Subject: six-axis robot arm with gripper, for casting lines

We equip machining lines for engine and gearbox castings. We want our own floor-standing six-axis robot arm, delivered with a gripper, to load machines and stack pallets. We expect to sell 800 a year.

Tool and part together weigh up to 180 kg, centred 250 mm ahead of the tool flange. The wrist must reach 2.1 m from the swing axis, and the arm must swing 150° to either side. We need 80°/s on the three main axes, 100°/s on the wrist axes and repeatability within 0.1 mm. The gripper has to take parts up to 300 mm wide and 30 kg. There is no compressed air on these lines. Plan for two million lifts in the robot's life.

It stands in coolant spray and iron dust, so we ask for IP67. Our lifting gear allows 1,700 kg complete. The floor plates exist: four M24 anchors, 580 mm apart front to back and 550 mm across, with 45 mm guide sleeves at two opposite corners. Tools follow ISO 9409-1-160-11-M12. Our control cabinet stands apart and gives 400 V three-phase and 24 and 48 V DC; average draw should stay at 2.7 kW.

Operators make mistakes. After a full-speed overrun into an end stop, the robot must be working again within the shift.

The factory cost should stay below €38,000 without the cabinet. Our works is a general machine builder with turning, milling, gear cutting, sheet metal, welding, hardening and painting. Foundries, forges, die casters, moulders, extruders, grinders and spring makers supply us.

The designer's answer:

**What 180 kg asks of each joint**

I choose 1,075 mm from shoulder to elbow and 890 mm from elbow to wrist, with the shoulder 400 mm ahead of the swing axis. The load centre lies 450 mm beyond the wrist centre: 200 mm to the flange, plus the brief's 250 mm.

- Shoulder: the load alone brings 180 × 9.81 × 2.415 m = 4.3 kN m. With the arm's own weight I estimate 11 kN m.
- Elbow: 180 × 9.81 × 1.355 m = 2.4 kN m, and about 1.5 kN m for tube and wrist.
- Bend, and roll with the wrist bent square: 180 × 9.81 × 0.45 m = 795 N m.
- Floor: the swing bearing is rated for 20 kN m of tilt. That pulls 20 / 0.55 / 2 = 18 kN on each anchor of a pair, which is light work for M24.

**Choices that shape the arm**

| Question | Option | At the brief's limits | Result |
|---|---|---|---|
| Arm's weight | Drive alone | 11 kN m; a 4.9 kN m reducer is 2.2 times too small | rejected |
| | Counterweight at 0.5 m | 6.9 / (9.81 × 0.5) = 1.4 t, which breaks 1,700 kg | rejected |
| | Spring balancer | gives 6.9 kN m | chosen |
| Swing motor | On the axis | cables must loop outside through 300° | rejected |
| | 159 mm beside it | leaves a hollow centre for cables | chosen |
| Bend motor | At the elbow, with a shaft to the wrist | shaft and cables share a 74 mm passage | rejected |
| | In the wrist | only cables pass | chosen |
| Lower arm | Welded box | hubs, ears and stop lugs are welded on, 800 times a year | rejected |
| | Hollow casting | one pour gives them all | chosen |

**The balancer**

Three nested springs pull a rod pinned to the lower arm 250 mm from the shoulder. The barrel swings in trunnions 805 mm behind the shoulder. With the arm upright the pivots are in line, so there is pull but no torque. At 85° forward the pull is 28.5 kN on a 0.244 m lever, just over 6.9 kN m. Together the springs give 59 N/mm over 267 mm.

The outer wire, 26 mm thick on a 286 mm mean diameter, carries 13.7 kN. That gives 1.13 × 8FD/πd³ = 640 MPa. Peening and presetting are needed for two million lifts.

**Drives**

| Axis | Motor and ratio | Rated torque, N m | Top speed |
|---|---|---|---|
| Swing | 30 N m, 176:1 | 3,136 | 100°/s |
| Shoulder | 30 N m, 219.5:1 | 4,900 | 90°/s |
| Elbow | 22 N m, 219.5:1 | 4,100 | 90°/s |
| Roll | 22 N m, 50:1 | 1,000 | 170°/s |
| Bend | 10 N m, 116.7:1 | 960 | 120°/s |
| Turn | 6 N m, 121:1 | 590 | 190°/s |

Shoulder and elbow use the same cycloidal reducer and the same pinion, which helps the cost. The reducers' own bearings carry the links. At the shoulder 90°/s means 15 rpm × 219.5 = 3,290 rpm of the motor's 3,300.

The shoulder hub has 24 M12 screws on a 133 mm radius. At about 70 kN preload and 0.15 friction they hold 33 kN m, against a 12.25 kN m peak.

For swing, the stretched and loaded arm has an inertia of about 3,000 kg m² by estimate. The 7,840 N m peak brings it to 100°/s in 0.7 s.

Roll and bend end in spur trains, where backlash would show at the tool. Eccentric bearing sleeves set the last roll mesh, and a movable pin sets the bend idler. Those five gears have ground flanks.

**Stops that can be spent**

Polyurethane blocks catch the shoulder in front and the elbow at both ends. Behind the arm the balancer leaves little room, so the shoulder's rear stop is an aluminium cup, 56 mm outside and 48 mm inside. Its 653 mm² wall crushes at about 200 kN, so a 2.5 kJ overrun takes 12 to 13 mm. Two screws release it. The swing stop is a 40 mm pin that bends and is replaced. It takes 4 kJ in 50 mm, but by the inertia above full speed brings 0.5 × 3,000 × 1.745² = 4.6 kJ, so pin and lug must be made stronger.

**A gripper without air**

A 48 V ball-screw actuator pulls a crosshead, and parallel links keep the fingers square. Of its 6 kN each finger gets at least 3 kN × 50 / 190 = 790 N. The pads open to 342 mm. A slip ring at the flange feeds the actuator.

**Pieces and how they are made**

| Family | Material | Process | What it asks of the shape |
|---|---|---|---|
| Base, frame, arms, housings, barrel, piston | ductile iron | sand cast, machined | walls of about 10 mm, draft, 3 mm stock on faces |
| Gear and wrist covers | aluminium A356 | sand cast | faced rims for gaskets |
| Gears and pinions | 16MnCr5 | turned, hobbed, case-hardened; five with ground flanks | run-out for the hob |
| Pins, cable axle, tool flange | 42CrMo4 | turned | plain steps |
| Covers, lid, hatch | DC01 or S235 | laser cut | flat outlines |
| Links | S355; inner ones 42CrMo4 | laser cut, reamed | one sheet thickness |
| Fingers, palm, bridge | aluminium 6061-T6 | milled | block shapes |
| Springs | spring steel | coiled, hardened, peened, preset | ground ends |

At 800 a year, patterns for sand pay back, while dies for castings this large would not. Motors, reducers, bearings, seals, actuator and slip ring are bought.

**Cables**

The harness rises through the hollow swing reducer, follows the lower arm, arches over the elbow and enters the tube from behind. Thick jackets end at a clamp above the swing joint. Below it only loose cores and cables up to 5 mm twist. Sockets and resolver electronics sit in a closed box at the rear of the base.

**Assembly and service**

1. Bolt the swing reducer and its housing to the base, then add the centre wheel and frame.
2. Insert the swing motor. Add the shoulder reducer with its motor, the lower arm, and the elbow unit, which is built on the bench.
3. Insert the elbow and roll motors. A screw draws each pinion on to the shaft's nose, so the motors of the first four axes come out with four flange screws each. The bend motor also needs the wrist off the tube, and the turn motor its cover off.
4. Draw in the harness, bolt on the wrist, which already holds its two motors, and plug them in.
5. Build the balancer under a press. Jacking screws in its lid bring the rod's eye to the arm, then come out.
6. Fit the gripper and covers, fill with oil, test for leaks and set the zeros with gauge pins.

**Check against the brief**

| Target | Verdict |
|---|---|
| 180 kg, 250 mm ahead | To be tested. By estimate the shoulder is left 4,890 N m against 4,900 at its worst angle, practically no margin. The elbow's 3.9 of 4.1 kN m rests on estimated weights. Both sums must be redone with weighed pieces; if the shoulder's rises, it needs a lighter arm or a stronger balancer |
| Reach 2.1 m | Met: 2.38 m with the shoulder at 85° |
| Swing 150° each way | Met: 150°, where the controller ends it to spare the cables; the stop stands at 170° |
| 80 and 100°/s | Met: at least 90 and 120°/s |
| 0.1 mm repeatability | To be tested |
| Parts 300 mm wide | Met: 342 mm |
| Parts of 30 kg | Missed: at 0.2 friction the pads hold 316 N against 294 N, nothing left for acceleration, so a casting can drop. Before release the fingers need jaws that carry it by shape and still let 300 mm parts in, so each may reach in by (342 - 300) / 2 = 21 mm at most. To be worked out from the castings: which ledges or holes such jaws can hold, in every position in which the arm carries them; then to be tested on wet castings |
| Two million lifts | Missed: the cables bend too tightly at the bend joint, see below. To be tested once their path is changed, springs and cables first |
| IP67 | To be tested, but first the cable jackets' open ends above the swing joint and the joints round the gripper actuator's plug need seals |
| 1,700 kg | To be weighed: my sum of piece weights is near 1,530 kg, which leaves 170 kg for oil, cables and heavier castings. The specified 1,335 kg is too low, because cast walls stay near 10 mm, and must be corrected |
| Anchors, sleeves, tool flange | Met: 580 × 550 mm for M24, 45 mm bores at two opposite corners; eleven M12 on a 160 mm circle |
| 400 V, 2.7 kW average | Voltage met; draw to be tested |
| Working within the shift after an overrun | To be tested with the stronger swing stop; the spent stops unbolt, but the twisted cables are in doubt, see below |
| €38,000 | Not costed; suppliers' quotes are needed for it. Sand castings, shared reducers and three motor frame sizes serve it |

Four changes that are needed before release, named above and below, are not yet in the model: the jaws on the gripper's fingers, the stronger swing stop, the added seals, and a wider path for the cables through the bend joint. The model's joints keep ±170° of swing and ±300° of roll; the tighter limits below are set in the controller.

I accept these trade-offs, all but the cables' tight path at the bend joint and their twist in an overrun:

- With the shoulder near its rear limit the upper arm can strike the balancer, so the controller must exclude those poses.
- At ±300° of roll the cables would twist about 310° a metre, more than many torsion cables are rated for. The brief sets no roll range, so the controller ends roll at ±170°. That gives 170 / 0.96 = 177° a metre, and the jacketed cables are rated for 180°.
- Swing twists the thin cables below the jackets' clamp harder: 170° would give 170 / 0.43 = 395° a metre, the brief's 150° gives 350°. So the controller ends swing at 150°, and the thin cables are of a kind rated for 360°. An overrun that bends the stop pin twists them once by about 420° a metre, so they must be checked after it. This stays open: either their maker confirms that they survive it, or their free length must grow to 420 × 0.43 / 360 = 0.5 m.
- At the bend joint the cables curve to 35–48 mm radius, where 7.5 diameters, or 56 mm, is advised. Before release the path through the bend joint must be laid out anew for 56 mm, which may widen the wrist.
- Flank grinding and spring peening are outside work.
- Heavy corners of the wrist fork and swing housing may hold small shrinkage voids, so the first castings need inspection.

design.py (build123d, millimetres) builds the pieces and their assembly, and ends with product, the parts list, where each made piece names the folder of its shop programs. Its other words: bodies: what moves as one, the first standing still; joins: how the copies of a body hold; joints: a tree, each at 0 in the pose drawn; loops: pins that close a linkage; couples: gears, screws, belts and cables; springs: their two ends; order: each copy with the way it comes from, and how far; show: about six seconds of the product at work; stands: false if it is held, hung or bolted down; mounted: what a wall, door or bench holds; yearly: how many are made in a year; spec: the ratings, loads, sizes and flows of such a product; turn: leaves its place by turning; drives: what moves each axis; tools: tool points with their payload; harnesses: wires and cables with their ends, holds and runs, cut to length. Part 1 of 5:

FILE: design.py
"""Heavy six-axis robot, 180 kg payload, with a spring balancer and a linkage gripper. It faces -x; the lower arm is on +y."""

import math
from bisect import bisect
from collections import namedtuple
from functools import cache
from itertools import accumulate

from build123d import *


# ---------------------------------------------------------------- axes

SHOULDER_X, SHOULDER_Z = -400, 780
ARM_LENGTH = 1075  # axis 2 to axis 3
TUBE_RISE = 200  # axis 3 to axis 4
FOREARM = 890
FLANGE_REACH = 200  # wrist centre to the tool flange
LEAN = 21
SHOULDER = (SHOULDER_X, SHOULDER_Z)
ELBOW_X = SHOULDER_X + ARM_LENGTH * math.sin(math.radians(LEAN))
ELBOW_Z = SHOULDER_Z + ARM_LENGTH * math.cos(math.radians(LEAN))

STOCK = 3  # on the machined faces of castings
DRAFT = 1.5
LEAD_IN = 1  # on bores and spigots
PLAY = 0.06  # of spigots in their bores, for each 150 of diameter
SLIDE = 0.03  # of a bearing ring that is free to slide in its seat
BUSH_PRESS, DOWEL_PRESS, RUBBER_PRESS = 0.04, 0.02, 0.3  # interference
GASKET_SHEET, GASKET = 1, 0.8  # free and squeezed
CORD, GROOVE_DEPTH, GROOVE_WIDTH = 3, 2.4, 4  # O-rings are squeezed by a fifth
SHIM, PRELOAD = 1, 0.04  # the gap behind a bearing pair is measured, and a shim that is thicker by the preload is picked for it
DOWEL, DOWEL_LENGTH = 8, 20  # a spigot centres each bolted joint from the base to the tool flange, and a diamond pin clocks it
GAUGE = 8  # a gauge pin passes through a pair of reamed holes across each joint when it stands at its zero
# Cap screws are of class 12.9, and every thread is set with a threadlocker that also seals it.
PITCH = {3: 0.5, 4: 0.7, 5: 0.8, 6: 1, 8: 1.25, 10: 1.5, 12: 1.75, 16: 2, 20: 2.5, 24: 3}
CORE_HOLE = {3: 2.5, 4: 3.3, 5: 4.2, 6: 5, 8: 6.8, 10: 8.5, 12: 10.2, 16: 14, 20: 17.5, 24: 21}
CLEARANCE = {3: 3.4, 4: 4.5, 5: 5.5, 6: 6.6, 8: 9, 10: 11, 12: 13.5, 16: 17.5, 20: 21}
HEAD = {3: 5.5, 4: 7, 5: 8.5, 6: 10, 8: 13, 10: 16, 12: 18, 16: 24, 20: 30}
PLUG_THREAD = (16, 1.5)  # DIN 906
HARD_WASHER = {10: (10.5, 18, 1.6), 12: (13, 20, 2)}  # ISO 7092

# ---------------------------------------------------------------- patterns, outlines and features

X, Y, Z = Vector(1, 0, 0), Vector(0, 1, 0), Vector(0, 0, 1)
UP = (Align.CENTER, Align.CENTER, Align.MIN)


def polar(r, angle, at=(0, 0)):
    return at[0] + r * math.cos(math.radians(angle)), at[1] + r * math.sin(math.radians(angle))


def ring(r, count, start=0, at=(0, 0)):
    return [polar(r, start + 360 * k / count, at) for k in range(count)]


def grid(half_a, half_b, at=(0, 0)):
    return [(at[0] + i * half_a, at[1] + j * half_b) for i, j in ((1, -1), (1, 1), (-1, 1), (-1, -1))]


def heading(a, b):
    return math.degrees(math.atan2(b[1] - a[1], b[0] - a[0]))


def point(axis, level, spot=(0, 0)):
    """A spot on the plane across an axis: (y, z) across X, (x, z) across Y, (x, y) across Z."""
    a, b = spot
    return Vector(level, a, b) if axis.X else Vector(a, level, b) if axis.Y else Vector(a, b, level)


def facing(out, level, spot=(0, 0), x_dir=None):
    return Location(Plane(point(out, level, spot), x_dir=x_dir or (Y if out.X else X), z_dir=out))


def cornered(corners):
    """The circles (a, b, radius) that round a polygon's corners; a hollow corner has a negative radius."""
    circles = []
    for before, here, after in zip(corners[-1:] + corners[:-1], corners, corners[1:] + corners[:1]):
        way = heading(before, here)
        turn = (heading(here, after) - way + 180) % 360 - 180
        r = math.copysign(here[2], turn) if len(here) > 2 else 0
        circles.append((*polar(r / math.cos(math.radians(turn / 2)), way + turn / 2 + 90, here), r))
    return circles


def oblong(half_a, half_b, r, at=(0, 0)):
    return [(*spot, r) for spot in grid(half_a - r, half_b - r, at)]


def belt(circles, inset=0):
    """The face inside lines and arcs laid anticlockwise round circles."""
    circles = [(a, b, r - inset) for a, b, r in circles]
    if len(circles) == 1:
        return Face(Wire.make_circle(circles[0][2], Plane((*circles[0][:2], 0))))
    pairs = list(zip(circles, circles[1:] + circles[:1]))
    normals = [heading(c, d) - math.degrees(math.acos((c[2] - d[2]) / math.dist(c[:2], d[:2]))) for c, d in pairs]
    edges = []
    for (c, d), came, goes in zip(pairs, normals[-1:] + normals[:-1], normals):
        if c[2]:
            sweep = (goes - came) % 360 - (360 if c[2] < 0 else 0)
            edges.append(Edge.make_three_point_arc(*(polar(c[2], came + sweep * t, c) for t in (0, 0.5, 1))))
        edges.append(Edge.make_line(polar(c[2], goes, c), polar(d[2], goes, d)))
    return Face(Wire(edges))


def along_belt(circles, inset, count):
    rim = belt(circles, inset).outer_wire()
    return [(round(p.X), round(p.Y)) for p in (rim.position_at((k + 0.5) / count) for k in range(count))]


def slab(circles, axis, a, b, draft=0, edge=0, inset=0):
    """An outline drawn along an axis from a to b, narrowing by the draft, with its edge at b rounded."""
    with BuildPart() as p:
        extrude(belt(circles, inset), amount=abs(b - a), taper=draft)
        if edge:
            fillet(p.faces().sort_by(Axis.Z)[-1].edges(), edge)
    plane = Plane.YZ if axis.X else Plane.XZ if axis.Y else Plane.XY
    solid = p.part if (b > a) != bool(axis.Y) else p.part.mirror(Plane.XY)
    return Location(point(axis, a)) * plane.location * solid


def spun(profile, axis=Z, at=(0, 0)):
    """A profile of (radius, height) or (radius, height, corner radius), revolved."""
    with BuildPart() as p:
        revolve(Plane.XZ * belt(cornered(profile)), Axis.Z)
    return facing(axis, 0, at) * p.part


def rod(d, axis, a, b, at=(0, 0)):
    return Solid.make_cylinder(d / 2, abs(b - a), Plane(point(axis, min(a, b), at), z_dir=axis))


def boss(d, axis, a, b, at, edge=3, draft=4):
    return slab([(*at, d / 2)], axis, a, b, draft, edge)


def blend(radius, solids):
    """Adds solids to the part that is being built, and rounds the corners where they meet it."""
    add(solids)
    fillet(edges(Select.NEW), radius)


# Machined features lie on a level across the axis "out", which points out of the metal.
Holes = namedtuple("Holes", "kind d depth out level spots pitch", defaults=(0,))
Seat = namedtuple("Seat", "d out level height open island spots lead", defaults=(0, 0, [(0, 0)], 0))  # a round face or bore; open: the hole that is there already
Groove = namedtuple("Groove", "d out level height spots", defaults=([(0, 0)],))  # for a circlip in a bore
Flat = namedtuple("Flat", "circles out level height width")  # a face of any outline, cut so wide from its rim


def bore(d, out, level, depth, **more):
    return Seat(d, out, level, depth + 1, lead=LEAD_IN, **more)


def spigot(d, shoulder, out, level, height):
    return Seat(shoulder, out, level, height + 1, island=d - PLAY * math.ceil(d / 150), lead=LEAD_IN)


def spot_faces(d, holes, height=STOCK + 1):
    return Seat(d, holes.out, holes.level, height, spots=holes.spots)


def o_ring_groove(d, out, face, **more):
    return Seat(d + 2 * GROOVE_WIDTH, out, face - GROOVE_DEPTH * sum(out), CORD, island=d, **more)


def tapped(size, depth, out, level, spots, pitch=0):
    return Holes("tap", size, depth, out, level, spots, pitch or PITCH[size])


def oil_ports(depth, out, level, spots):
    return tapped(PLUG_THREAD[0], depth, out, level, spots, PLUG_THREAD[1])


def clear(size, depth, out, level, spots):
    return Holes("drill", CLEARANCE[size], depth + 1, out, level, spots)


def drilled(d, depth, out, level, spots):
    return Holes("drill", d, depth, out, level, spots)


def reamed(d, depth, out, level, spots):
    return Holes("ream", d, depth, out, level, spots)


def dowel_holes(out, level, spots, press=0):
    return reamed(DOWEL - press, DOWEL_LENGTH / 2 + 2, out, level, spots)


def gauge_hole(depth, out, level, spot):
    return reamed(GAUGE, depth, out, level, [spot])


def pilot(holes):
    """Diameter and depth of the drill that goes first."""
    if holes.kind == "tap":
        return CORE_HOLE[holes.d] if holes.pitch == PITCH[holes.d] else holes.d - holes.pitch, holes.depth + 3 * holes.pitch
    if holes.kind == "ream":
        return round(holes.d) - (0.2 if holes.d <= 13 else 0.5), holes.depth
    return holes.d, holes.depth


def cutter(feature):
    if isinstance(feature, Groove):
        return rod(feature.d, Z, 0, feature.height)
    if isinstance(feature, Seat):
        r, inner, top, flare = feature.d / 2, feature.island / 2, feature.height, feature.lead + 1
        mouth = [(r, top), (inner - flare, top), (inner, top - flare)] if inner else [(r, top - flare), (r + flare, top), (0, top)]
        return spun([(inner, 0), (r, 0), *(mouth if feature.lead else [(r, top), (inner, top)])])
    d, depth = pilot(feature)
    steps = dict.fromkeys([(feature.d / 2, -feature.depth), (d / 2, -feature.depth), (d / 2, -depth)])
    return spun([(0, STOCK), (feature.d / 2, STOCK), *steps, (0, -depth - 0.3 * d)])


def machine(*features):
    """Cuts seats, faces and holes from the part that is being built."""
    faces = [slab(f.circles, f.out, f.level, f.level + f.height * sum(f.out)) for f in features if isinstance(f, Flat)]
    seats, holes = ([at * tool for f in features if isinstance(f, kind) for tool in [cutter(f)] for at in places(f)] for kind in ((Seat, Groove), Holes))
    for tools in (faces + seats, holes):
        if tools:
            add(tools, mode=Mode.SUBTRACT)


def machine_at(place, holes):
    """Cuts holes that lie on a slant."""
    add([place * at * cutter(holes) for at in places(holes)], mode=Mode.SUBTRACT)


def places(feature, lift=0):
    return [facing(feature.out, feature.level + lift * sum(feature.out), spot) for spot in feature.spots]


def stepped(start, outside, inside=(), edge=0.5):
    """Outer and inner contour of a turned piece from steps (diameter, up to), with a lead-in chamfer on every edge."""
    contours = []
    for steps, way in ((outside, 1), (inside, -1)):
        points, low = [], start
        for k, (d, high) in enumerate(steps):
            r = d / 2
            opens = d > 0 and (k == 0 or way * (d - steps[k - 1][0]) > 2 * edge)
            closes = d > 0 and (k == len(steps) - 1 or way * (d - steps[k + 1][0]) > 2 * edge)
            points += [(r - way * edge, low), (r, low + edge)] if opens else [(r, low)]
            points += [(r, high - edge), (r - way * edge, high)] if closes else [(r, high)]
            low = high
        contours.append(points or [(0, start), (0, outside[-1][1])])
    return contours


def turned(contours):
    return spun(contours[0] + contours[1][::-1])


# ---------------------------------------------------------------- sculpted bodies


def section(x, y0, y1, z0, z1, fullness, mid):
    """A full oval across X, widest at mid and drafted from there."""
    y, half, edges = (y0 + y1) / 2, (y1 - y0) / 2, []
    for high in (z1 - mid, z0 - mid):
        lean = math.tan(math.radians(2.5)) * abs(high)
        turns = [k * math.pi / 400 for k in range(401)]
        rise = [abs(math.sin(t)) ** (2 / fullness) if 0 < k < 400 else 0 for k, t in enumerate(turns)]
        fine = [Vector(x, y + (half - lean * r) * math.copysign(abs(math.cos(t)) ** (2 / fullness), math.cos(t)), mid + high * r) for t, r in zip(turns, rise)]
        run = [0, *accumulate((b - a).length for a, b in zip(fine, fine[1:]))]
        spots = [(bisect(run, s := run[-1] * k / 16) - 1, s) for k in range(1, 16)]
        points = [fine[0], *(fine[i] + (fine[i + 1] - fine[i]) * ((s - run[i]) / (run[i + 1] - run[i])) for i, s in spots), fine[-1]]
        ways = [Vector(0, -lean, way * high).normalized() * (run[-1] / 16) for way in (1, -1)]
        edges.append(Edge.make_spline(points, ways, parameters=list(range(17)), scale=False))
    return Wire(edges)


def sculpted(rows, mid, wall=0, count=14):
    """A smooth solid along X through rows (x, y0, y1, z0, z1, fullness); with a wall, the room inside it."""
    rows = [(x, y0 + wall, y1 - wall, z0 + wall, z1 - wall, n) for x, y0, y1, z0, z1, n in rows]
    stations = [row[0] for row in rows]
    rates = [[(v - u) / (b[0] - a[0]) for u, v in zip(a, b)] for a, b in zip(rows, rows[1:])]
    slopes = [rates[0], *([2 * p * q / (p + q) if p * q > 0 else 0 for p, q in zip(a, b)] for a, b in zip(rates, rates[1:])), rates[-1]]
    sections = []
    for i in range(count):
        x = stations[0] + (stations[-1] - stations[0]) * i / (count - 1)
        k = min(bisect(stations, x), len(rows) - 1) - 1
        h = stations[k + 1] - stations[k]
        t = (x - stations[k]) / h
        row = [(1 + 2 * t) * (1 - t) ** 2 * a + t * (1 - t) ** 2 * h * p + t * t * (3 - 2 * t) * b + t * t * (t - 1) * h * q for a, b, p, q in zip(rows[k], rows[k + 1], slopes[k], slopes[k + 1])]
        sections.append(section(*row, mid))
    return Solid.make_loft(sections)


# ---------------------------------------------------------------- gears

# Teeth are thinned by a part of the module: BACKLASH on fixed centres, CLOSE where the centres are set at assembly.
# The CLOSE gears are hobbed with stock, and their flanks are ground after hardening, true to their ground seats.
BACKLASH, CLOSE = 0.04, 0.005
Gear = namedtuple("Gear", "module teeth shift low high thinning", defaults=(BACKLASH,))


def tip_d(gear):
    return gear.module * (gear.teeth + 2 + 2 * gear.shift)


def centres(a, b):
    return a.module * (a.teeth + b.teeth) / 2


def meshed(driver, turned_by, way, follower):
    """The angle at which a gear stands, lying that way from its mate."""
    return way + 180 - (180 - driver.teeth * (way - turned_by)) / follower.teeth


def cut_teeth(gear):
    """Cuts involute gaps of 20 degrees into the blank that is being built; a tooth lies on +x."""
    m, count, pressure = gear.module, gear.teeth, math.radians(20)
    base, root, top = m * count / 2 * math.cos(pressure), m * (count / 2 - 1.25 + gear.shift), tip_d(gear) / 2 + 0.1 * m
    half = (math.pi / 2 + 2 * gear.shift * math.tan(pressure) - gear.thinning) / count + math.tan(pressure) - pressure

    def flank(r, middle, side):
        roll = math.acos(min(base / r, 1))
        return polar(r, middle + side * math.degrees(half - math.tan(roll) + roll))

    foot, edges = max(root, base), []
    stages = ((0, 0.06, 0.25), (0.25, 0.56, 1)) if gear.thinning == CLOSE and count < 60 else ((0, 0.45, 1),)
    arcs = [[foot + t * (top - foot) for t in stage] for stage in stages]
    for k in range(count):
        here, there = 360 * k / count, 360 * (k + 1) / count
        edges += [Edge.make_three_point_arc(*(flank(r, here, -1) for r in radii)) for radii in arcs]
        edges += [Edge.make_line(flank(top, here, -1), flank(top, here, 1))]
        edges += [Edge.make_three_point_arc(*(flank(r, here, 1) for r in radii[::-1])) for radii in arcs[::-1]]
        floor = [flank(root, here, 1), flank(root, there, -1)]
        floor = [flank(foot, here, 1), *floor, flank(foot, there, -1)] if foot > root else floor
        edges += [Edge.make_line(a, b) for a, b in zip(floor, floor[1:])]
    gaps = Face(Wire.make_circle(top + 1), [Wire(edges)])
    extrude(Pos(0, 0, gear.low) * gaps, amount=gear.high - gear.low, dir=Z, mode=Mode.SUBTRACT)


# ---------------------------------------------------------------- standard parts


@cache
def make_screw(size, length):
    """ISO 4762."""
    with BuildPart() as p:
        r, head = size / 2, HEAD[size] / 2
        add(spun([(0, -length), (r - 0.5, -length), (r, 0.5 - length), (r, 0), (head, 0), (head, 0.9 * size), (head - 0.1 * size, size), (0, size)]))
        with BuildSketch(Plane.XY.offset(size)):
            RegularPolygon(0.41 * size, 6, major_radius=False)
        extrude(amount=-0.55 * size, mode=Mode.SUBTRACT)
    return p.part


@cache
def make_button_screw(size, length):
    """ISO 7380."""
    with BuildPart() as p:
        r, head, top = size / 2, 0.875 * size, 0.55 * size
        add(spun([(0, -length), (r - 0.5, -length), (r, 0.5 - length), (r, 0), (head, 0), (head, 0.5), (0.7 * head, top, top), (0, top)]))
        with BuildSketch(Plane.XY.offset(top)):
            RegularPolygon(size / 3.1, 6, major_radius=False)
        extrude(amount=-0.35 * size, mode=Mode.SUBTRACT)
    return p.part


def make_set_screw(size, length):
    """ISO 4026."""
    with BuildPart() as p:
        add(turned(stepped(-length, [(size, 0)], edge=0.15 * size)))
        with BuildSketch():
            RegularPolygon(size / 4, 6, major_radius=False)
        extrude(amount=-0.6 * size, mode=Mode.SUBTRACT)
    return p.part


def make_stud(size, length):
    return make_turned(stepped(-length, [(size, 0)]))


@cache
def make_ring(bore, d, width, edge=0.5):
    """A bush, dowel, spacer or washer, standing on z = 0."""
    with BuildPart() as p:
        add(turned(stepped(0, [(d, width)], [(bore, width)], edge)))
    return p.part


def make_dowel():
    """ISO 2338, with its middle on z = 0."""
    return Pos(0, 0, -DOWEL_LENGTH / 2) * make_ring(0, DOWEL, DOWEL_LENGTH, DOWEL / 10)


@cache
def make_diamond_pin(d=DOWEL, shank=DOWEL_LENGTH / 2, head=DOWEL_LENGTH / 2):
    """Its round shank is pressed in below z = 0. The head bears on two lands toward y, so its hole may lie 0.24 off along x, the line to the spigot or round dowel."""
    with BuildPart() as p:
        add(turned(stepped(-shank, [(d, 0), (d - PLAY, head)], edge=d / 10)))
        with BuildSketch():
            Circle(d)
            Polygon((d / 3, 0), (d / 16, d / 2), (-d / 16, d / 2), (-d / 3, 0), (-d / 16, -d / 2), (d / 16, -d / 2), mode=Mode.SUBTRACT)
        extrude(amount=head, mode=Mode.SUBTRACT)
    return p.part


def radially(spot, level=0, centre=(0, 0)):
    """The place of a diamond pin, with x pointing away from what centres the joint."""
    return Pos(*spot, level) * Rot(0, 0, heading(centre, spot))


def interference(bearing):
    return 0.01 if bearing[0] < 40 else 0.02 if bearing[0] < 100 else 0.03


def journal(bearing):
    return bearing[0] + interference(bearing)


def housing_bore(bearing):
    return bearing[1] - interference(bearing)


def race_d(bearing):
    return round(bearing[0] + 0.62 * (bearing[1] - bearing[0]))


def make_inner_ring(bearing):
    return make_ring(bearing[0], race_d(bearing) - 0.1, bearing[2], 1)


def make_outer_ring(bearing):
    return make_ring(race_d(bearing), bearing[1], bearing[2], 1)


def ball_row(bearing, play=0):
    """Where the outer ring slides in its seat and is held by the balls alone, they are drawn as one ring"""
    return Pos(0, 0, bearing[2] / 2) * Solid.make_torus(race_d(bearing) / 2, bearing[2] / 4 + play)


Spherical = namedtuple("Spherical", "bore d width ball ball_width")  # ISO 12240-1, with its middle on z = 0


def make_spherical_inner(bearing):
    with BuildPart() as p:
        Sphere(bearing.ball / 2 - 0.02)
        Cylinder(bearing.d / 2, bearing.ball_width, mode=Mode.INTERSECT)
        Hole(bearing.bore / 2)
    return p.part


def make_spherical_outer(bearing):
    with BuildPart() as p:
        add(turned(stepped(-bearing.width / 2, [(bearing.d, bearing.width / 2)], edge=1)))
        Sphere(bearing.ball / 2, mode=Mode.SUBTRACT)
    return p.part


LIP_SQUEEZE = 0.4


@cache
def make_lip_seal(bore, d, width):
    r, rim = bore / 2, (d + RUBBER_PRESS) / 2
    with BuildPart() as p:
        add(spun([(r + 2, 0), (rim - 0.6, 0), (rim, 0.6), (rim, width - 0.6), (rim - 0.6, width), (rim - 2.5, width), (rim - 2.5, 3), (r + 4, 3), (r + 4, width - 2), (r - LIP_SQUEEZE, width - 2), (r - LIP_SQUEEZE, width - 5)]))
    return p.part


@cache
def make_o_ring(bore):
    with BuildPart() as p:
        Torus((bore + CORD) / 2, CORD / 2)
    return p.part


def ring_bore(d):
    """The O-ring for a groove round a spigot of this diameter."""
    return round(d - 2 * GROOVE_DEPTH)


def in_groove(groove):
    return places(groove, GROOVE_DEPTH / 2)[0]


def cut_groove(d, level, axis=Z):
    floor, half = d / 2 - GROOVE_DEPTH, GROOVE_WIDTH / 2
    add(spun([(floor, level - half), (d / 2, level - half), (d / 2, level + half), (floor, level + half)], axis), mode=Mode.SUBTRACT)


def make_grommet(bore, hole, width):
    return make_ring(bore, hole + RUBBER_PRESS, width, 2)


def make_end_cap(d, width):
    """A steel cup in a rubber skin, shut on z = 0."""
    return make_turned(stepped(0, [(d + RUBBER_PRESS, width)], [(0, 2), (d - 5, width)]))


def make_lock_nut():
    """ISO 7040 M8."""
    with BuildPart() as p:
        with BuildSketch():
            RegularPolygon(6.5, 6, major_radius=False)
        extrude(amount=6.8)
        add(rod(12, Z, 0, 9.2))
        Hole(4)
    return p.part


@cache
def make_key(width, length):
    """DIN 6885 A, lying along z with its back toward +x."""
    with BuildPart() as p:
        with BuildSketch(Plane.YZ):
            SlotOverall(length, width, rotation=90)
        extrude(amount=KEY_HEIGHT[width])
    return p.part


KEY_HEIGHT, KEY_SUNK, STUB_PRESS = {5: 5, 8: 7}, {5: 3, 8: 4}, 0.02
Keyseat = namedtuple("Keyseat", "shaft width length at")


def key_place(seat):
    return Pos(seat.shaft / 2 - KEY_SUNK[seat.width], 0, seat.at)


def keyway_top(seat):
    return seat.shaft / 2 + KEY_HEIGHT[seat.width] - KEY_SUNK[seat.width] + 0.3


def cut_keyseat(seat):
    add(key_place(seat) * make_key(seat.width, seat.length), mode=Mode.SUBTRACT)


def cut_keyway(seat, low, high):
    with Locations((0, 0, low)):
        Box(keyway_top(seat), seat.width, high - low, align=(Align.MIN, Align.CENTER, Align.MIN), mode=Mode.SUBTRACT)


PLUG_SUNK, PLUG_PROUD = 8, 2


def make_oil_plug():
    """DIN 906; its taper seals in the thread."""
    with BuildPart() as p:
        add(turned(stepped(-PLUG_SUNK, [(PLUG_THREAD[0], PLUG_PROUD)])))
        with BuildSketch(Plane.XY.offset(PLUG_PROUD)):
            RegularPolygon(4, 6, major_radius=False)
        extrude(amount=-5, mode=Mode.SUBTRACT)
    return p.part


# Within one degree past each end of its range a lug of the lower arm presses a damper against a cast horn.
# With 180 kg at 90 degrees a second, axis 2 brings 2.5 kJ and axis 3 0.56; the long damper in front takes that in 11 degrees, the short one in under 3.
# The screws' heads are then still 30 and 8 clear of the lug, and peaks of 150 and 110 kN leave 170 and 245 MPa at the horns' roots
SHOULDER_RANGE, ELBOW_RANGE = (-65, 85), (-180, 70)  # from the arm upright, and the upper arm square to it
DAMPER_SECTION, DAMPER_PLATE, DAMPER_WELL, STOP_R, STOP_RISE = oblong(26, 34, 4), 6, 14, 250, 51
HORN_RADII, HORN_HEIGHT, HORN_ROOT, LUG_DROP = (221, 286), 76, 14, 50
Buffer = namedtuple("Buffer", "length skew face horn heel")  # it lies square to a radius that is skew from the lug's, and is struck at face from that radius; the horn's thickness, and its rear root's radius
LONG_BUFFER, SHORT_BUFFER = Buffer(100, 22, -50, 64, HORN_ROOT), Buffer(36, 0, 20, 46, 4)
Stop = namedtuple("Stop", "at level angle side buffer")  # side: 1 if the horn lies at a larger angle than the lug


def stop_way(stop):
    return stop.angle + stop.side * stop.buffer.skew


def by_stop(stop, along, behind=0):
    """A spot along the horn's face, and so far behind it."""
    return polar(stop.side * (stop.buffer.face + stop.buffer.length + behind), stop_way(stop) + 90, polar(along, stop_way(stop), stop.at))


def cast_horn(stop):
    (inner, outer), (length, _, struck, thick, heel) = HORN_RADII, stop.buffer
    face, top = struck + length, HORN_HEIGHT + 4
    toe, back = face - HORN_ROOT - 1, face + thick
    corners = [(toe, -8, 0), (back + heel + 1, -8, 0), (back + heel + 1, -1, 0), (back, -1, heel), (back - 12, top, 0), (face, top, 0), (face, -1, HORN_ROOT), (toe, -1, 0)]
    horn = slab(cornered([(-stop.side * a, b, r) for a, b, r in corners[:: -stop.side]]), X, 100, outer)
    band = spun([(inner, -9), (outer, -9), (outer, HORN_HEIGHT, 3), (inner, HORN_HEIGHT, 3)])
    return facing(Y, stop.level, stop.at, point(Y, 0, polar(1, stop_way(stop)))) * horn.intersect(band).solid()


def damper_place(stop):
    return Location(Plane(point(Y, stop.level + STOP_RISE, by_stop(stop, STOP_R)), x_dir=Y, z_dir=point(Y, 0, polar(-stop.side, stop_way(stop) + 90))))


DAMPER_THREAD = tapped(8, 17, Z, 0, ring(17, 2, 90))
DAMPER_SCREWS = clear(8, DAMPER_PLATE, Z, DAMPER_PLATE, DAMPER_THREAD.spots)


@cache
def make_damper(buffer):
    """Polyurethane bonded to a steel plate; the screws bear on the plate at the bottom of two wells."""
    with BuildPart() as p:
        add(slab(DAMPER_SECTION, Z, 0, buffer.length, edge=3))
        machine(spot_faces(DAMPER_WELL, DAMPER_SCREWS, buffer.length), DAMPER_SCREWS)
    return p.part


# Behind the arm the balancer leaves too little room for a soft damper. There the lug meets an aluminium cup, half a degree past the range; a crash crushes it, and it is then renewed
CRUSH_D, CRUSH_BORE, CRUSH_LENGTH = 56, 48, LONG_BUFFER.length + 2
CRUSH_CUP = stepped(0, [(CRUSH_D, CRUSH_LENGTH)], [(0, DAMPER_PLATE), (CRUSH_BORE, CRUSH_LENGTH)])
CRUSH_DRAIN = drilled(4, 6, X, CRUSH_D / 2, [(0, DAMPER_PLATE + 2.5)])


def make_crush_damper():
    return make_turned(CRUSH_CUP, DAMPER_SCREWS, CRUSH_DRAIN)


# An earth lug lies between a toothed washer and a plain one, on a faced boss that is kept free of paint
EARTH_RISE, EARTH_LUG, EARTH_WASHER, LUG_WASHER = 2, 0.8, (6.4, 11, 0.7), (6.4, 12, 1.6)


def earth_hole(out, level, spot, rise=EARTH_RISE):
    return tapped(6, 11, out, level + rise * sum(out), [spot])


def earth_boss(hole):
    way = sum(hole.out)
    return boss(22, hole.out * way, hole.level - (EARTH_RISE + 1) * way, hole.level + STOCK * way, *hole.spots, 0)


def earth_face(hole):
    return spot_faces(24, hole)


Clamp = namedtuple("Clamp", "bore rise height span width screw")
LARGE_CLAMP, SMALL_CLAMP = Clamp(37, 30, 56, 29, 30, 8), Clamp(21, 20, 36, 19, 22, 6)
MEDIUM_CLAMP, CHEEK_CLAMP = LARGE_CLAMP._replace(bore=29), SMALL_CLAMP._replace(bore=18)


def make_clamp(clamp):
    """Two half shells that grip the harness along x, drawn as one block"""
    with BuildPart() as p:
        add(slab(oblong(clamp.width / 2, clamp.span + 10, 5), Z, 0, clamp.height, edge=2))
        r, half = clamp.bore / 2, clamp.width / 2
        add(spun([(0, -half), (r + 2, -half), (r, 3 - half), (r, half - 3), (r + 2, half), (0, half)], X, (0, clamp.rise)), mode=Mode.SUBTRACT)
        machine(clear(clamp.screw, clamp.height, Z, clamp.height, [(0, -clamp.span), (0, clamp.span)]))
    return p.part


TIE_SCREW, TIE_SEAT = (-14, 0), 3


def make_tie_mount():
    """A saddle; the cable lies on it along x."""
    with BuildPart() as p:
        add(slab(oblong(15, 7, 3, (-7, 0)), Z, 0, 7, edge=1))
        with Locations((0, 0, 3)):
            Box(7, 20, 3, mode=Mode.SUBTRACT)
        machine(Seat(8, Z, TIE_SEAT, 5, spots=[TIE_SCREW]), clear(4, TIE_SEAT, Z, TIE_SEAT, [TIE_SCREW]))
    return p.part


def clamp_screws(clamp, *clamps):
    return [at * Pos(0, side * clamp.span, clamp.height) for at in clamps for side in (-1, 1)]


# ---------------------------------------------------------------- servo motors: flange on z = 0, shaft toward -z, sockets toward +x

Motor = namedtuple("Motor", "side length corner flange bolt_r screw spigot shaft key draw sockets")
LARGE = Motor(186, 300, 104, 18, 115, 12, 150, 40, Keyseat(24, 8, 25, -12), 8, ((235, -22), (235, 22)))
MEDIUM = Motor(146, 280, 73, 15, 82.5, 10, 130, 40, Keyseat(24, 8, 25, -12), 8, ((222, -18), (222, 18)))
SMALL = Motor(110, 205, 58, 10, 66, 8, 90, 30, Keyseat(16, 5, 20, 0), 5, ((68, 0), (93, 0)))
LONG = SMALL._replace(length=280)  # axis 5 holds the payload for long: its 960 N m ask 16 kPa of an air gap 55 across and 128 long
SPIGOT_HEIGHT, CAP, CAP_LID, SOCKET_HEIGHT, O_RING_Z = 9, 36, 10, 8, -4.5
SHAFT_SEAL_RIM, SHAFT_SEAL_WIDTH = 7.5, 7  # DIN 3760, 40x55x7 and 30x45x7
STUB_PLAY = 0.02  # a pinion slides into the shaft by hand, and a screw through it draws its shoulder on to the nose, so the bearings take no thrust


def nose(motor):
    """Where the shaft ends and the pinion's shoulder lies."""
    return motor.key.at - motor.key.length / 2 - 5.5


def stub_end(motor):
    return motor.key.at + motor.key.length / 2 + 5.5


def stub_d(motor):
    return motor.key.shaft - STUB_PLAY


def draw_thread(motor):
    """Ends of the thread in the floor of the shaft's bore."""
    return stub_end(motor) + 2, stub_end(motor) + 2 + 3 * motor.draw


def motor_bolts(motor, at=(0, 0)):
    return ring(motor.bolt_r, 4, 45, at)


def motor_outline(motor):
    half = motor.side / 2
    short = motor.corner * math.sqrt(2) - half
    return cornered([(*polar(math.hypot(half, short), quarter + side * math.degrees(math.atan2(short, half))), 10) for quarter in (0, 90, 180, 270) for side in (-1, 1)])


def motor_levels(motor):
    """Ends of the winding, and the rear bearing's shield."""
    return 32, motor.length - CAP - 56, motor.length - CAP - 50


@cache
def make_motor_housing(motor):
    half, (_, _, shield), groove = motor.side / 2, motor_levels(motor), motor.spigot / 2 - GROOVE_DEPTH
    with BuildPart() as p:
        add(slab(oblong(half, half, 10), Z, 0, motor.flange))
        add(slab(motor_outline(motor), Z, motor.flange, motor.length - CAP))
        r = (motor.spigot - PLAY) / 2
        add(spun([(0, 0), (r, 0), (r, O_RING_Z + 2), (groove, O_RING_Z + 2), (groove, O_RING_Z - 2), (r, O_RING_Z - 2), (r, 1 - SPIGOT_HEIGHT), (r - 1, -SPIGOT_HEIGHT), (0, -SPIGOT_HEIGHT)]))
        with BuildSketch(Plane.XY.offset(motor.flange + 12)):  # cooling flutes
            with PolarLocations(half, 4):
                with GridLocations(1, 0.2 * motor.side, 1, 3):
                    Rectangle(0.07 * motor.side, 0.09 * motor.side)
        extrude(amount=motor.length - CAP - motor.flange - 22, mode=Mode.SUBTRACT)
        for (z, y), d in zip(motor.sockets, (24, 18)):
            add(rod(d, X, half - 8, half + SOCKET_HEIGHT, (y, z)))
        room, seat, neck = 0.44 * motor.side, motor.shaft / 2 + 14, motor.shaft / 2 + 0.5
        add(rod(motor.shaft + 2 * SHAFT_SEAL_RIM, Z, -SPIGOT_HEIGHT, SHAFT_SEAL_WIDTH - SPIGOT_HEIGHT), mode=Mode.SUBTRACT)
        add(spun([(0, -10), (neck, -10), (neck, 8), (seat, 8), (seat, 24), (room, 24), (room, shield), (seat, shield), (seat, shield + 16), (room, shield + 16), (room, motor.length), (0, motor.length)]), mode=Mode.SUBTRACT)
        machine(clear(motor.screw, motor.flange, Z, motor.flange, motor_bolts(motor)))
    return p.part


@cache
def make_motor_cap(motor, lid=0):
    """The upright motor's cap has a raised lid over its resolver."""
    low, top = motor.length - CAP, motor.length - lid
    with BuildPart() as p:
        add(slab(motor_outline(motor), Z, low, top, 2, 6, inset=0.8))
        if lid:
            add(slab(oblong(0.34 * motor.side, 0.34 * motor.side, 16), Z, top, motor.length, 8, 3))
        add([rod(0.88 * motor.side, Z, low, top - 4), rod(80, Z, low, motor.length - 3)], mode=Mode.SUBTRACT)
    return p.part


@cache
def make_motor_stator(motor):
    low, high, _ = motor_levels(motor)
    bore, rim = 0.26 * motor.side, 0.44 * motor.side
    with BuildPart() as p:
        add(spun([(bore + 3, low, 4), (rim - 4, low, 4), (rim - 4, low + 14), (rim, low + 14), (rim, high - 14), (rim - 4, high - 14), (rim - 4, high, 4), (bore + 3, high, 4), (bore + 3, high - 14), (bore, high - 14), (bore, low + 14), (bore + 3, low + 14)]))
    return p.part


@cache
def make_motor_rotor(motor):
    low, high, shield = motor_levels(motor)
    d, end = motor.shaft, motor.length - 8
    with BuildPart() as p:
        add(turned(stepped(nose(motor), [(d, 24.2), (d + 6, low + 14), (0.52 * motor.side - 2, high - 14), (d + 6, shield - 0.2), (d, motor.length - CAP), (16, end)], [(motor.key.shaft, draw_thread(motor)[0]), (0, end)])))
        add(rod(motor.draw, Z, *draw_thread(motor)), mode=Mode.SUBTRACT)
        cut_keyway(motor.key, nose(motor), stub_end(motor))
    return p.part


def make_motor_bearing(motor):
    return make_ring(motor.shaft + 0.06, motor.shaft + 28, 16, 1)


def motor_bearings(motor, *motors):
    return [at * Pos(0, 0, z) for at in motors for z in (8, motor_levels(motor)[2])]


def make_motor_seal(motor):
    """It keeps the gear oil out of the winding and the dry brake"""
    return make_lip_seal(motor.shaft, motor.shaft + 2 * SHAFT_SEAL_RIM, SHAFT_SEAL_WIDTH)


def motor_seals(*motors):
    """Flush in the spigot, with the lip toward the oil."""
    return [at * facing(-Z, SHAFT_SEAL_WIDTH - SPIGOT_HEIGHT) for at in motors]


@cache
def make_motor_brake(motor):
    """Magnet body, armature and friction disc."""
    low, r, hub = motor_levels(motor)[2] + 16, 0.39 * motor.side, motor.shaft / 2 + 0.3
    with BuildPart() as p:
        add(spun([(hub + 4, low), (r, low), (r, low + 21), (r - 7, low + 21), (r - 7, low + 26), (r, low + 26), (r, low + 34), (hub + 4, low + 34), (hub + 4, low + 26), (hub, low + 26), (hub, low + 21), (hub + 4, low + 21)]))
    return p.part


@cache
def make_resolver(motor):
    low = motor.length - CAP
    with BuildPart() as p:
        add(turned(stepped(low, [(68, low + 6), (53, low + 27)], [(46, low + 3), (16.6, low + 27)])))
    return p.part


def motor_screws(motor, *motors):
    return [at * Pos(*spot, motor.flange) for at in motors for spot in motor_bolts(motor)]


def make_motor_o_ring(motor):
    return make_o_ring(ring_bore(motor.spigot))


def pinion_shape(motor, gear):
    """Teeth, a neck that lets the hob run out, a shoulder, and the stub that slides into the motor's shaft."""
    neck = math.floor(tip_d(gear) - 4.5 * gear.module - 0.1)
    collar = [(neck, nose(motor) - 5), (motor.shaft - 8, nose(motor))] if neck < motor.key.shaft + 3 else [(neck, nose(motor))]
    return stepped(gear.low, [(tip_d(gear), gear.high), *collar, (stub_d(motor), stub_end(motor))], edge=0.3)


def draw_hole(motor, tip):
    return clear(motor.draw, stub_end(motor) - tip, -Z, tip, [(0, 0)])


@cache
def make_pinion(motor, gear):
    with BuildPart() as p:
        add(turned(pinion_shape(motor, gear)))
        cut_teeth(gear)
        cut_keyseat(motor.key)
        machine(draw_hole(motor, gear.low))
    return p.part


# ---------------------------------------------------------------- cycloidal reducers: output face on z = 0, input toward +z

Reducer = namedtuple("Reducer", "body flange carrier size throw bore sun planet case_r case_count carrier_r carrier_count screw dowel")
SWING_REDUCER = Reducer(370, 436, 310, 1, 2.5, 106, Gear(2, 64, 0, 103, 124), Gear(2, 56, 0, 104, 122), 202, 18, 140, 18, 12, (140, 0))
ARM_REDUCER = Reducer(360, 428, 300, 1, 2.5, 0, Gear(2, 13, 0.3, 102, 124), Gear(2, 71, -0.3, 104, 122), 197, 24, 133, 24, 12, (133, 0))
TURN_REDUCER = Reducer(170, 216, 134, 0.6, 1.1, 0, Gear(1, 21, 0.4, 61, 75), Gear(1, 63, -0.4, 62, 73), 97, 12, 38, 12, 8, (58, 0))
PINS = 40
CLUSTERS = [polar(100, middle + step) for middle in (60, 180, 300) for step in (-15, 0, 15)]
DRAIN_SPOT, DRAIN_D = (24, 136), 8  # the oil way through the carrier of reducer 1
CASE_DOWEL = (SWING_REDUCER.case_r, 0)


def sun_ratio(reducer):
    return 1 + PINS * reducer.planet.teeth / reducer.sun.teeth


def flange_levels(reducer):
    return round(47 * reducer.size), round(75 * reducer.size)


def o_ring_level(reducer):
    return flange_levels(reducer)[1] + 6


def case_bolts(reducer, at=(0, 0)):
    return ring(reducer.case_r, reducer.case_count, 180 / reducer.case_count, at)


def carrier_bolts(reducer, at=(0, 0)):
    return ring(reducer.carrier_r, reducer.carrier_count, 180 / reducer.carrier_count, at)


def crank_spots(reducer, start=0):
    return ring(centres(reducer.sun, reducer.planet), 3, start)


def pin_sizes(reducer):
    """Radius of the pins' circle, and of a pin."""
    return reducer.carrier / 2 + 5 * reducer.size, 2.2 * reducer.throw


@cache
def make_reducer_case(reducer):
    k, r, (low, high), (circle, pin) = reducer.size, reducer.carrier, flange_levels(reducer), pin_sizes(reducer)
    with BuildPart() as p:
        add(turned(stepped(8 * k, [(reducer.body - PLAY, low), (reducer.flange, high), (reducer.body - PLAY, 96 * k)], [(r + 30 * k, 34 * k), (2 * circle, 71 * k), (r + 30 * k, 96 * k)], 1)))
        cut_groove(reducer.body, o_ring_level(reducer))
        with Locations((0, 0, 36 * k)):
            with PolarLocations(circle, PINS):
                Cylinder(pin, 33 * k, align=UP)
        with Locations(*[(*spot, low) for spot in case_bolts(reducer)]):
            Cylinder(CLEARANCE[reducer.screw] / 2, high - low, align=UP, mode=Mode.SUBTRACT)
        if reducer is SWING_REDUCER:
            machine(dowel_holes(Z, high, [CASE_DOWEL]))
    return p.part


def carrier_threads(reducer):
    return carrier_bolts(reducer) + (CLUSTERS if reducer is ARM_REDUCER else [])


@cache
def make_reducer_carrier(reducer):
    """Output plate and holding plate, joined by three posts through the discs."""
    k = reducer.size
    with BuildPart() as p:
        add(turned(stepped(0, [(reducer.carrier - PLAY, 34 * k)], [(reducer.bore, 34 * k)], 1)))
        add(turned(stepped(71 * k, [(reducer.carrier, 100 * k)], [(reducer.bore + 14 if reducer.bore else 50 * k, 100 * k)])))
        with Locations(*[(*spot, 34 * k) for spot in crank_spots(reducer, 60)]):
            Cylinder(22 * k - reducer.throw - 0.5, 37 * k, align=UP)
        with Locations(*[(*spot, 27 * k) for spot in crank_spots(reducer)]):
            Cylinder(13 * k + 0.04, 80 * k, align=UP, mode=Mode.SUBTRACT)
        with Locations(*carrier_threads(reducer)):
            Cylinder(reducer.screw / 2, 26 * k, align=UP, mode=Mode.SUBTRACT)
        machine(dowel_holes(-Z, 0, [reducer.dowel]))
        if reducer is SWING_REDUCER:
            machine(drilled(DRAIN_D, 34 * k, -Z, 0, [DRAIN_SPOT]))
    return p.part


@cache
def make_reducer_crank(reducer):
    k = reducer.size
    with BuildPart() as p:
        add(rod(tip_d(reducer.planet), Z, reducer.planet.low, reducer.planet.high))
        cut_teeth(reducer.planet)
        add(rod(26 * k, Z, 27.2 * k, reducer.planet.low))
        add(rod(44 * k, Z, 34.3 * k, 52.3 * k, (reducer.throw, 0)))
        add(rod(44 * k, Z, 52.7 * k, 70.7 * k, (-reducer.throw, 0)))
    return p.part


@cache
def make_reducer_disc(reducer):
    """One lobe fewer than the case has pins."""
    k, e, (circle, pin), lobes = reducer.size, reducer.throw, pin_sizes(reducer), PINS - 1

    def rim(lobe):
        t = 360 * lobe / lobes
        return polar(-pin - 0.2, heading(polar(PINS * e, PINS * t), polar(circle, t)), polar(-e, PINS * t, polar(circle, t)))

    arcs = ((-0.12, 0, 0.12), (0.12, 0.2, 0.3), (0.3, 0.5, 0.7), (0.7, 0.8, 0.88))
    with BuildPart() as p:
        extrude(Face(Wire([Edge.make_three_point_arc(*(rim(n + t) for t in arc)) for n in range(lobes) for arc in arcs])), amount=17.4 * k, dir=Z)
        with Locations(*crank_spots(reducer), *crank_spots(reducer, 60)):
            Hole(22 * k + 0.04)
        Hole(max(reducer.bore / 2 + 5, 25 * k))
    return p.part


def make_main_bearing(reducer):
    k = reducer.size
    return make_ring(reducer.carrier + 0.08, reducer.carrier + 30 * k, 14 * k)


def make_reducer_seal(reducer):
    return make_lip_seal(reducer.carrier, reducer.carrier + 30 * reducer.size, 11.5 * reducer.size)


def main_bearings(reducer, *reducers):
    return [at * Pos(0, 0, z * reducer.size) for at in reducers for z in (20, 71)]


def case_screws(reducer, *reducers):
    return [at * facing(-Z, flange_levels(reducer)[0], spot) for at in reducers for spot in case_bolts(reducer)]


def cranks(reducer, *reducers):
    return [at * Pos(*spot) for at in reducers for spot in crank_spots(reducer)]


def discs(reducer, *reducers):
    return [at * Rot(0, 0, turn) * Pos(reducer.throw, 0, z * reducer.size) for at in reducers for turn, z in ((0, 34.6), (180, 53))]


# ---------------------------------------------------------------- base, about axis 1 on the floor

SKIRT_Z, DECK_Z, CROWN_Z, BOX_Z, BASE_WALL = 5, 88, 114, 210, 10
BASE_REAR, REAR_SLANT = 758, 5
SWING_Z, NECK_PLATE = 200, 28  # seat of reducer 1
BASE_OUTLINE = cornered([(-434, -426, 335), (820, -386, 30), (820, 386, 30), (-434, 426, 335)])
ANCHORS = [(x, side * 275) for x in (-250, 330) for side in (-1, 1)]
ANCHOR_Z, ANCHOR_HOLE = 62, 26  # for M24
FOOT_RIB, FOOT_RIB_Z = 28, 180  # thickness and height of the ribs' roots
REAR = Location(Plane((BASE_REAR, 0, SKIRT_Z), x_dir=Y, z_dir=X.rotate(Axis.Y, REAR_SLANT)))
WINDOWS, WINDOW, PANEL = [(-178, 100), (178, 100)], (146, 62), (170, 84)
PANEL_OUTLINE, PANEL_SCREWS = oblong(*PANEL, 10), grid(159, 73) + grid(53, 73)
FOAM_SHEET, FOAM = 6, 4  # the panels' gaskets, free and squeezed; their rebates are cast, as the base can't stand on end on the router
LUG_SPOT, LUG_Z, GAUGE_1_Z = (273, 0), 252, 238
# The rear box is a closed room: it has a cast floor, and the harness leaves it through a seal in a bulkhead
BULKHEAD_X, DUCT_Z, DUCT_HOLE, DUCT_SEAL, DUCT_BUNDLE, FLOOR_Z = 440, 70, 92, 30, 26, 11
BASE_EARTH = earth_hole(-Z, 32, (330, -86))
FLOOR_OUTLINE = cornered([(-232, -232, 228), (190, -232, 40), (250, -124, 20), (424, -124, 10), (424, 124, 10), (250, 124, 20), (190, 232, 40), (-232, 232, 228)])
FLOOR_SCREWS = tapped(6, 14, -Z, FLOOR_Z, [(x, side * y) for x, y in (polar(220, 160), polar(220, 115), polar(220, 70), (260, 114), (404, 114)) for side in (-1, 1)])
DRAIN_PORT = oil_ports(12, Y, 214, [(DRAIN_SPOT[0], 182)])
DRAIN_SEAT = Seat(18, Z, SWING_Z - GROOVE_DEPTH, CORD, spots=[DRAIN_SPOT])
SWING_CARRIER_SCREWS = clear(12, NECK_PLATE, -Z, SWING_Z - NECK_PLATE, carrier_bolts(SWING_REDUCER))
FOOT_CUTS = [
    Seat(104, -Z, 0, STOCK + 1, spots=ANCHORS),
    bore(45, -Z, 15, 15, spots=ANCHORS[::3]),  # for two guide sleeves in the floor plate
    earth_face(BASE_EARTH),
    Seat(60, Z, ANCHOR_Z, STOCK + 2, spots=ANCHORS),
]
NECK_CUTS = [
    Seat(320, -Z, SWING_Z - NECK_PLATE, STOCK + 1, open=240),
    Seat(352, Z, SWING_Z + 6, STOCK + 1, open=290),
    bore(SWING_REDUCER.carrier, Z, SWING_Z, 6, open=90),
    bore(124, Z, SWING_Z - 6, 6, open=90),
    DRAIN_SEAT,
    Seat(84, Z, LUG_Z, STOCK + 1, spots=[LUG_SPOT]),
]
ANCHOR_HOLES = drilled(ANCHOR_HOLE, ANCHOR_Z + 1, Z, ANCHOR_Z, ANCHORS)
BOX_BOSSES = tapped(8, 10, Z, BOX_Z + 10, [(630, 340), (705, 340)])  # for the user's cable clamps
BASE_HOLES = [
    FLOOR_SCREWS,
    BOX_BOSSES,
    BASE_EARTH,
    dowel_holes(Z, SWING_Z, [SWING_REDUCER.dowel], DOWEL_PRESS),
    drilled(DRAIN_D, 18, Z, SWING_Z, [DRAIN_SPOT]),
    DRAIN_PORT,
    drilled(DRAIN_D + 2, DRAIN_PORT.level - DRAIN_SPOT[1] + 2, Y, DRAIN_PORT.level, DRAIN_PORT.spots),
    gauge_hole(63, X, LUG_SPOT[0] + 30.5, (0, GAUGE_1_Z)),
]
REAR_SCREWS = tapped(6, 12, Z, -FOAM, [(a + u, b + v) for a, b in WINDOWS for u, v in PANEL_SCREWS])


def base_block(skirt=0, wall=0):
    """The deck and the rear box; with a skirt and a wall, the room under them."""
    slope = 0.55 * wall
    with BuildPart() as p:
        add(slab(BASE_OUTLINE, Z, SKIRT_Z, BOX_Z - wall, 2, inset=skirt))
        add(slab(cornered([(-500, DECK_Z - wall), (404 + slope, DECK_Z - wall, 14 + wall), (479 + slope, BOX_Z - wall), (479 + slope, 300), (-500, 300)]), Y, -500, 500), mode=Mode.SUBTRACT)
        split(bisect_by=Plane(REAR).offset(-1.2 * wall), keep=Keep.BOTTOM)
        if not wall:
            fillet([e for e in p.edges() if e.center().Z > 20 and not (390 < e.center().X < 420 and abs(e.center().Y) < 1) and (e.center().Z > 80 or e.center().X > 700)], 14)
    return p.part


def anchor_pockets(grow=0):
    front = [(-312, -204, 30), (-250, -275, 42), (-150, -336, 26), (-240, -262, 34)]
    rear = cornered([(176, -356, 14), (392, -346, 18), (392, -178, 18), (276, -204, 90)])
    sides = [front, rear] + [[(x, -y, r) for x, y, r in pocket[::-1]] for pocket in (front, rear)]
    return [slab(pocket, Z, CROWN_Z + 2, ANCHOR_Z + STOCK - grow, 6, 5 + grow, inset=-5 - grow) for pocket in sides]


def foot_ribs():
    """They carry the overturning moment from under the neck, through the ring rib, to the anchors"""
    middle = spun([(0, -1), (220, -1), (220, 20), (168, FOOT_RIB_Z + 1), (0, FOOT_RIB_Z + 1)])
    return [slab([(0, 0, FOOT_RIB / 2), (*spot, FOOT_RIB / 2)], Z, FOOT_RIB_Z, 0, DRAFT).cut(middle) for spot in ANCHORS]


CROWN_OUTLINE = cornered([(-412, -403, 313), (480, -374, 60), (480, 374, 60), (-412, 403, 313)])


@cache
def base_skin():
    with BuildPart() as p:
        add(base_block())
        blend(12, slab(CROWN_OUTLINE, Z, DECK_Z - 2, CROWN_Z, 50, 14))
        top = SWING_Z + 6 + STOCK
        add(spun([(0, 100), (254, 100), (254, CROWN_Z), (238, CROWN_Z + 1, 13), (237, 136, 8), (227, 137), (226, 172, 10), (204, 173), (203, 194, 8), (170, 195, 4), (169, top), (152, top), (151, SWING_Z + STOCK), (0, SWING_Z + STOCK)]))
        add(slab(oblong(165, 138, 30, (335, 0)), Z, 100, 142, 15, 12))  # cable duct
        blend(5, slab(oblong(34, 25, 12, LUG_SPOT), Z, 100, LUG_Z + STOCK, DRAFT, 6))  # stop lug of axis 1
        add(slab(oblong(18, 140, 4, LUG_SPOT), Z, 130, LUG_Z, DRAFT).intersect(slab(cornered([(-124, 136), (124, 136), (18, 222), (-18, 222)]), X, 0, 400)))  # its buttresses
        add(slab(oblong(20, 30, 7, (DRAIN_SPOT[0], DRAIN_PORT.level - 29.5)), Z, 163, 198, DRAFT, 3))
        add([boss(34, Z, BOX_Z - 1, BOX_BOSSES.level, spot, 3, 10) for spot in BOX_BOSSES.spots])
        add(anchor_pockets(), mode=Mode.SUBTRACT)
        add([boss(82, Z, SKIRT_Z, -STOCK, spot, 0) for spot in ANCHORS])
    return p.part

@cache
def base_room():
    """Open from below, between a ring rib, the duct's walls and four ribs to the anchor feet."""
    with BuildPart() as p:
        add(base_block(12, BASE_WALL))
        add(slab(CROWN_OUTLINE, Z, DECK_Z - 12, CROWN_Z - BASE_WALL, 50, inset=5))
        under = SWING_Z - NECK_PLATE - STOCK
        add(spun([(0, 90), (214, 90), (213, 146, 20), (176, 175, 20), (158, 175, 4), (156, under), (124, under), (122, 180, 4), (52, 180, 4), (47, 215), (0, 215)]))
        add(slab(oblong(165, 106, 20, (335, 0)), Z, 90, 142 - BASE_WALL, 2, 6))
        add(anchor_pockets(BASE_WALL), mode=Mode.SUBTRACT)
        add(spun([(215.5, 0), (224.5, 0), (228, 125), (212, 125)]).cut(slab(oblong(100, 104, 10, (220, 0)), Z, -5, 140, 2)), mode=Mode.SUBTRACT)
        add([slab([(190, side * 114, 8), (BULKHEAD_X, side * 114, 8)], Z, 150, 0, DRAFT) for side in (-1, 1)], mode=Mode.SUBTRACT)
        add(foot_ribs(), mode=Mode.SUBTRACT)
        add([boss(92, Z, 90, 0, spot, 0, 2) for spot in ANCHORS], mode=Mode.SUBTRACT)
        add([boss(30, Z, 0, 38, spot, 6, DRAFT) for spot in FLOOR_SCREWS.spots], mode=Mode.SUBTRACT)
        add(slab(FLOOR_OUTLINE, Z, SKIRT_Z, FLOOR_Z, inset=-6))
        add(slab(oblong(5, 420, 2, (BULKHEAD_X, 0)), Z, 0, 150), mode=Mode.SUBTRACT)
        add(rod(DUCT_HOLE + 18, X, BULKHEAD_X - DUCT_SEAL / 2, BULKHEAD_X + DUCT_SEAL / 2, (0, DUCT_Z)), mode=Mode.SUBTRACT)
        add(slab(oblong(200, 420, 2, (BULKHEAD_X + 200, 0)), Z, 0, SKIRT_Z + 8), mode=Mode.SUBTRACT)
        add(rod(DUCT_HOLE, X, BULKHEAD_X - DUCT_SEAL, BULKHEAD_X + DUCT_SEAL, (0, DUCT_Z)))
        add(slab(oblong(13, 42, 4, (DRAIN_SPOT[0], 185)), Z, 190, under - 0.5), mode=Mode.SUBTRACT)
        x, y = BASE_EARTH.spots[0]
        add([slab([(x, y, 16), (x, y - 12, 16)], Z, 140, BASE_EARTH.level + EARTH_RISE, DRAFT), earth_boss(BASE_EARTH)], mode=Mode.SUBTRACT)
        add([REAR * boss(19, Z, -10, -25, spot) for spot in REAR_SCREWS.spots], mode=Mode.SUBTRACT)  # keep the panels' threads blind
    return p.part


def base_windows():
    return [REAR * (slab(oblong(*WINDOW, 14, at), Z, -16, 0) + slab(oblong(*PANEL, 12, at), Z, -FOAM, 20, inset=3)) for at in WINDOWS]


def make_base():
    with BuildPart() as p:
        add(base_skin())
        add(base_room(), mode=Mode.SUBTRACT)
        add(base_windows(), mode=Mode.SUBTRACT)
        machine(*FOOT_CUTS, *NECK_CUTS, SWING_CARRIER_SCREWS, ANCHOR_HOLES, *BASE_HOLES)
        machine_at(REAR, REAR_SCREWS)
    return p.part


FLOOR_SHEET, PANEL_SHEET, SOCKET_SHEET = 1.52, 3.04, 6.35


def make_bottom_plate():
    """Guards the cable way from below, and lets water run out"""
    with BuildPart() as p:
        extrude(belt(FLOOR_OUTLINE), amount=FLOOR_SHEET)
        with Locations(*FLOOR_SCREWS.spots):
            Hole(3.5)
        with Locations((-100, 0), (340, 0)):
            Hole(5)
    return p.part


def panel(thickness, outline=PANEL_OUTLINE):
    extrude(belt(outline), amount=thickness)
    with Locations(*PANEL_SCREWS):
        Hole(3.5)


def make_panel_gasket():
    with BuildPart() as p:
        panel(FOAM_SHEET, oblong(PANEL[0] - 4, PANEL[1] - 4, 8))
        extrude(belt(oblong(*WINDOW, 14)), amount=FOAM_SHEET, mode=Mode.SUBTRACT)
    return p.part


POWER_SOCKET, ROUND_SOCKETS, EARTH_STUD = (50, 0), [(-65, 0), (-115, 0)], (-40, -42)
POWER_SCREWS = grid(65, 16)  # Han 24B bulkhead housing
ROUND_SCREWS = grid(13, 13)
BAR_SPOT, BAR_WAYS, BAR_PITCH, BAR_HEIGHT, BAR_BOLTS = (60, 44), 13, 8, 15, ring(60, 2)  # the earth bar inside the plate


def make_connector_plate():
    with BuildPart() as p:
        panel(SOCKET_SHEET)
        extrude(belt(oblong(56, 18, 3, POWER_SOCKET)), amount=SOCKET_SHEET, mode=Mode.SUBTRACT)
        with Locations(*ROUND_SOCKETS):
            Hole(12)
        machine(*CONNECTOR_THREADS)
    return p.part


CONNECTOR_THREADS = [
    tapped(4, 9, Z, SOCKET_SHEET, [(POWER_SOCKET[0] + u, POWER_SOCKET[1] + v) for u, v in POWER_SCREWS] + [(a + u, b + v) for a, b in ROUND_SOCKETS for u, v in ROUND_SCREWS]),
    tapped(6, 9, Z, SOCKET_SHEET, [EARTH_STUD, *[(BAR_SPOT[0] + u, BAR_SPOT[1] + v) for u, v in BAR_BOLTS]]),
]


def make_earth_bar():
    """One hole and one clamping screw for each protective conductor."""
    ways = [BAR_PITCH * (k - (BAR_WAYS - 1) / 2) for k in range(BAR_WAYS)]
    with BuildPart() as p:
        add(slab(oblong(67, 6, 1), Z, 0, BAR_HEIGHT))
        add([rod(6.5, Y, -9, -6, (x, BAR_HEIGHT - 6)) for x in ways])
        machine(drilled(5.2, 11, Z, BAR_HEIGHT, [(x, 0) for x in ways]), clear(6, BAR_HEIGHT, Z, BAR_HEIGHT, BAR_BOLTS))
    return p.part


def make_power_socket():
    with BuildPart() as p:
        add(slab(oblong(70, 22.5, 4), Z, 0, 4))
        add(slab(oblong(55.5, 17.5, 3), Z, -20, 29))
        add(slab(oblong(52, 14, 2), Z, 14, 29), mode=Mode.SUBTRACT)
        add([rod(6, Y, -22, 22, (x, 20)) for x in (-36, 36)])  # pegs for the locking levers
        machine(clear(4, 4, Z, 4, POWER_SCREWS))
    return p.part


def make_round_socket():
    """M23 flange receptacle."""
    with BuildPart() as p:
        add(slab(oblong(18, 18, 4), Z, 0, 4))
        add(turned(stepped(-16, [(23, 24)], [(0, 10), (19, 24)])))
        machine(clear(4, 4, Z, 4, ROUND_SCREWS))
    return p.part


# Both boards hang inside the rear cover
BOARD, SPACER = 1.6, 10
Board = namedtuple("Board", "half_length half_width at")
MEASUREMENT_BOARD, BRAKE_BOARD = Board(120, 34, (0, 24)), Board(120, 22, (0, -36))
BUTTONS = [(-90 + 30 * k, -11) for k in range(7)]  # the first enables the six others
BUTTON_HEIGHT, GUARD_SHEET = 7, 9.53
CELL_HOLDER = (-34, -22)
CELL_HOLDER_HOLES = drilled(2.64, 2 * BOARD, Z, BOARD, [(CELL_HOLDER[0] + u, CELL_HOLDER[1] + v) for u, v in ((-2.75, -6), (-49.23, 6))])  # Keystone 2460


def board_holes(board):
    across = board.half_width - 5
    return grid(board.half_length - 5, across) + ([(x, -across) for x in (-75, -15, 15, 75)] if board is BRAKE_BOARD else [(0, -across), (0, across)])


BOARD_POSTS = tapped(3, 5, Z, PANEL_SHEET, [(b.at[0] + u, b.at[1] + v) for b in (MEASUREMENT_BOARD, BRAKE_BOARD) for u, v in board_holes(b)])
BUTTON_SPOTS = [(BRAKE_BOARD.at[0] + u, BRAKE_BOARD.at[1] + v) for u, v in BUTTONS]
GUARD_THREADS = tapped(4, 5, Z, PANEL_SHEET, ring(108, 2, 0, BUTTON_SPOTS[3]))
GUARD_HOLES = clear(4, GUARD_SHEET, Z, GUARD_SHEET, GUARD_THREADS.spots)


def make_rear_cover():
    with BuildPart() as p:
        panel(PANEL_SHEET)
        with Locations(*BUTTON_SPOTS):
            Hole(6)
        machine(BOARD_POSTS, GUARD_THREADS)
    return p.part


def make_button_guard():
    """The buttons lie sunk in it, where only a finger reaches them."""
    with BuildPart() as p:
        extrude(belt(oblong(116, 17, 8, BUTTON_SPOTS[3])), amount=GUARD_SHEET)
        with Locations(*BUTTON_SPOTS):
            Hole(10)
        machine(GUARD_HOLES)
    return p.part


def make_board(board, *holes):
    with BuildPart() as p:
        Box(2 * board.half_length, 2 * board.half_width, BOARD, align=UP)
        with Locations(*board_holes(board)):
            Hole(1.6)
        machine(*holes)
    return p.part


def make_measurement_board():
    return make_board(MEASUREMENT_BOARD, CELL_HOLDER_HOLES)


def make_brake_release_board():
    return make_board(BRAKE_BOARD)


def make_board_spacer():
    """Hexagon spacer M3, male and female."""
    with BuildPart() as p:
        with BuildSketch():
            RegularPolygon(2.75, 6, major_radius=False)
        extrude(amount=SPACER)
        add(rod(3, Z, -3, 0))
        add(rod(3, Z, SPACER - 7, SPACER), mode=Mode.SUBTRACT)
    return p.part


def make_button_boot():
    """A rubber cap that snaps into the cover; its stem rests over the switch."""
    reach = SPACER - BUTTON_HEIGHT - 0.3
    with BuildPart() as p:
        add(spun([(0, -reach), (2, -reach), (2, 4), (4.5, 4), (4.5, -1.5), (6, -1.5), (6.7, 0), (6, 0), (6, PANEL_SHEET), (9, PANEL_SHEET), (8, 7, 2), (0, 7)]))
    return p.part


# ---------------------------------------------------------------- axis 1

PLATE_LOW, PLATE_TOP = 412, 442  # the frame's foot plate
LEDGE_Z, LEDGE = SWING_Z + flange_levels(SWING_REDUCER)[1], 33
SWING_RIM, SWING_PILOT, SWING_RIBS = 22, 462, 20
SWING_BOLTS = [spot for spot in ring(256, SWING_RIBS) if spot[0] > -255]
STOP_PIN_SPOT, STOP_PIN_D, STOP_BOSS_R, STOP_BOSS_Z = (-276, 0), 40, 38, 340
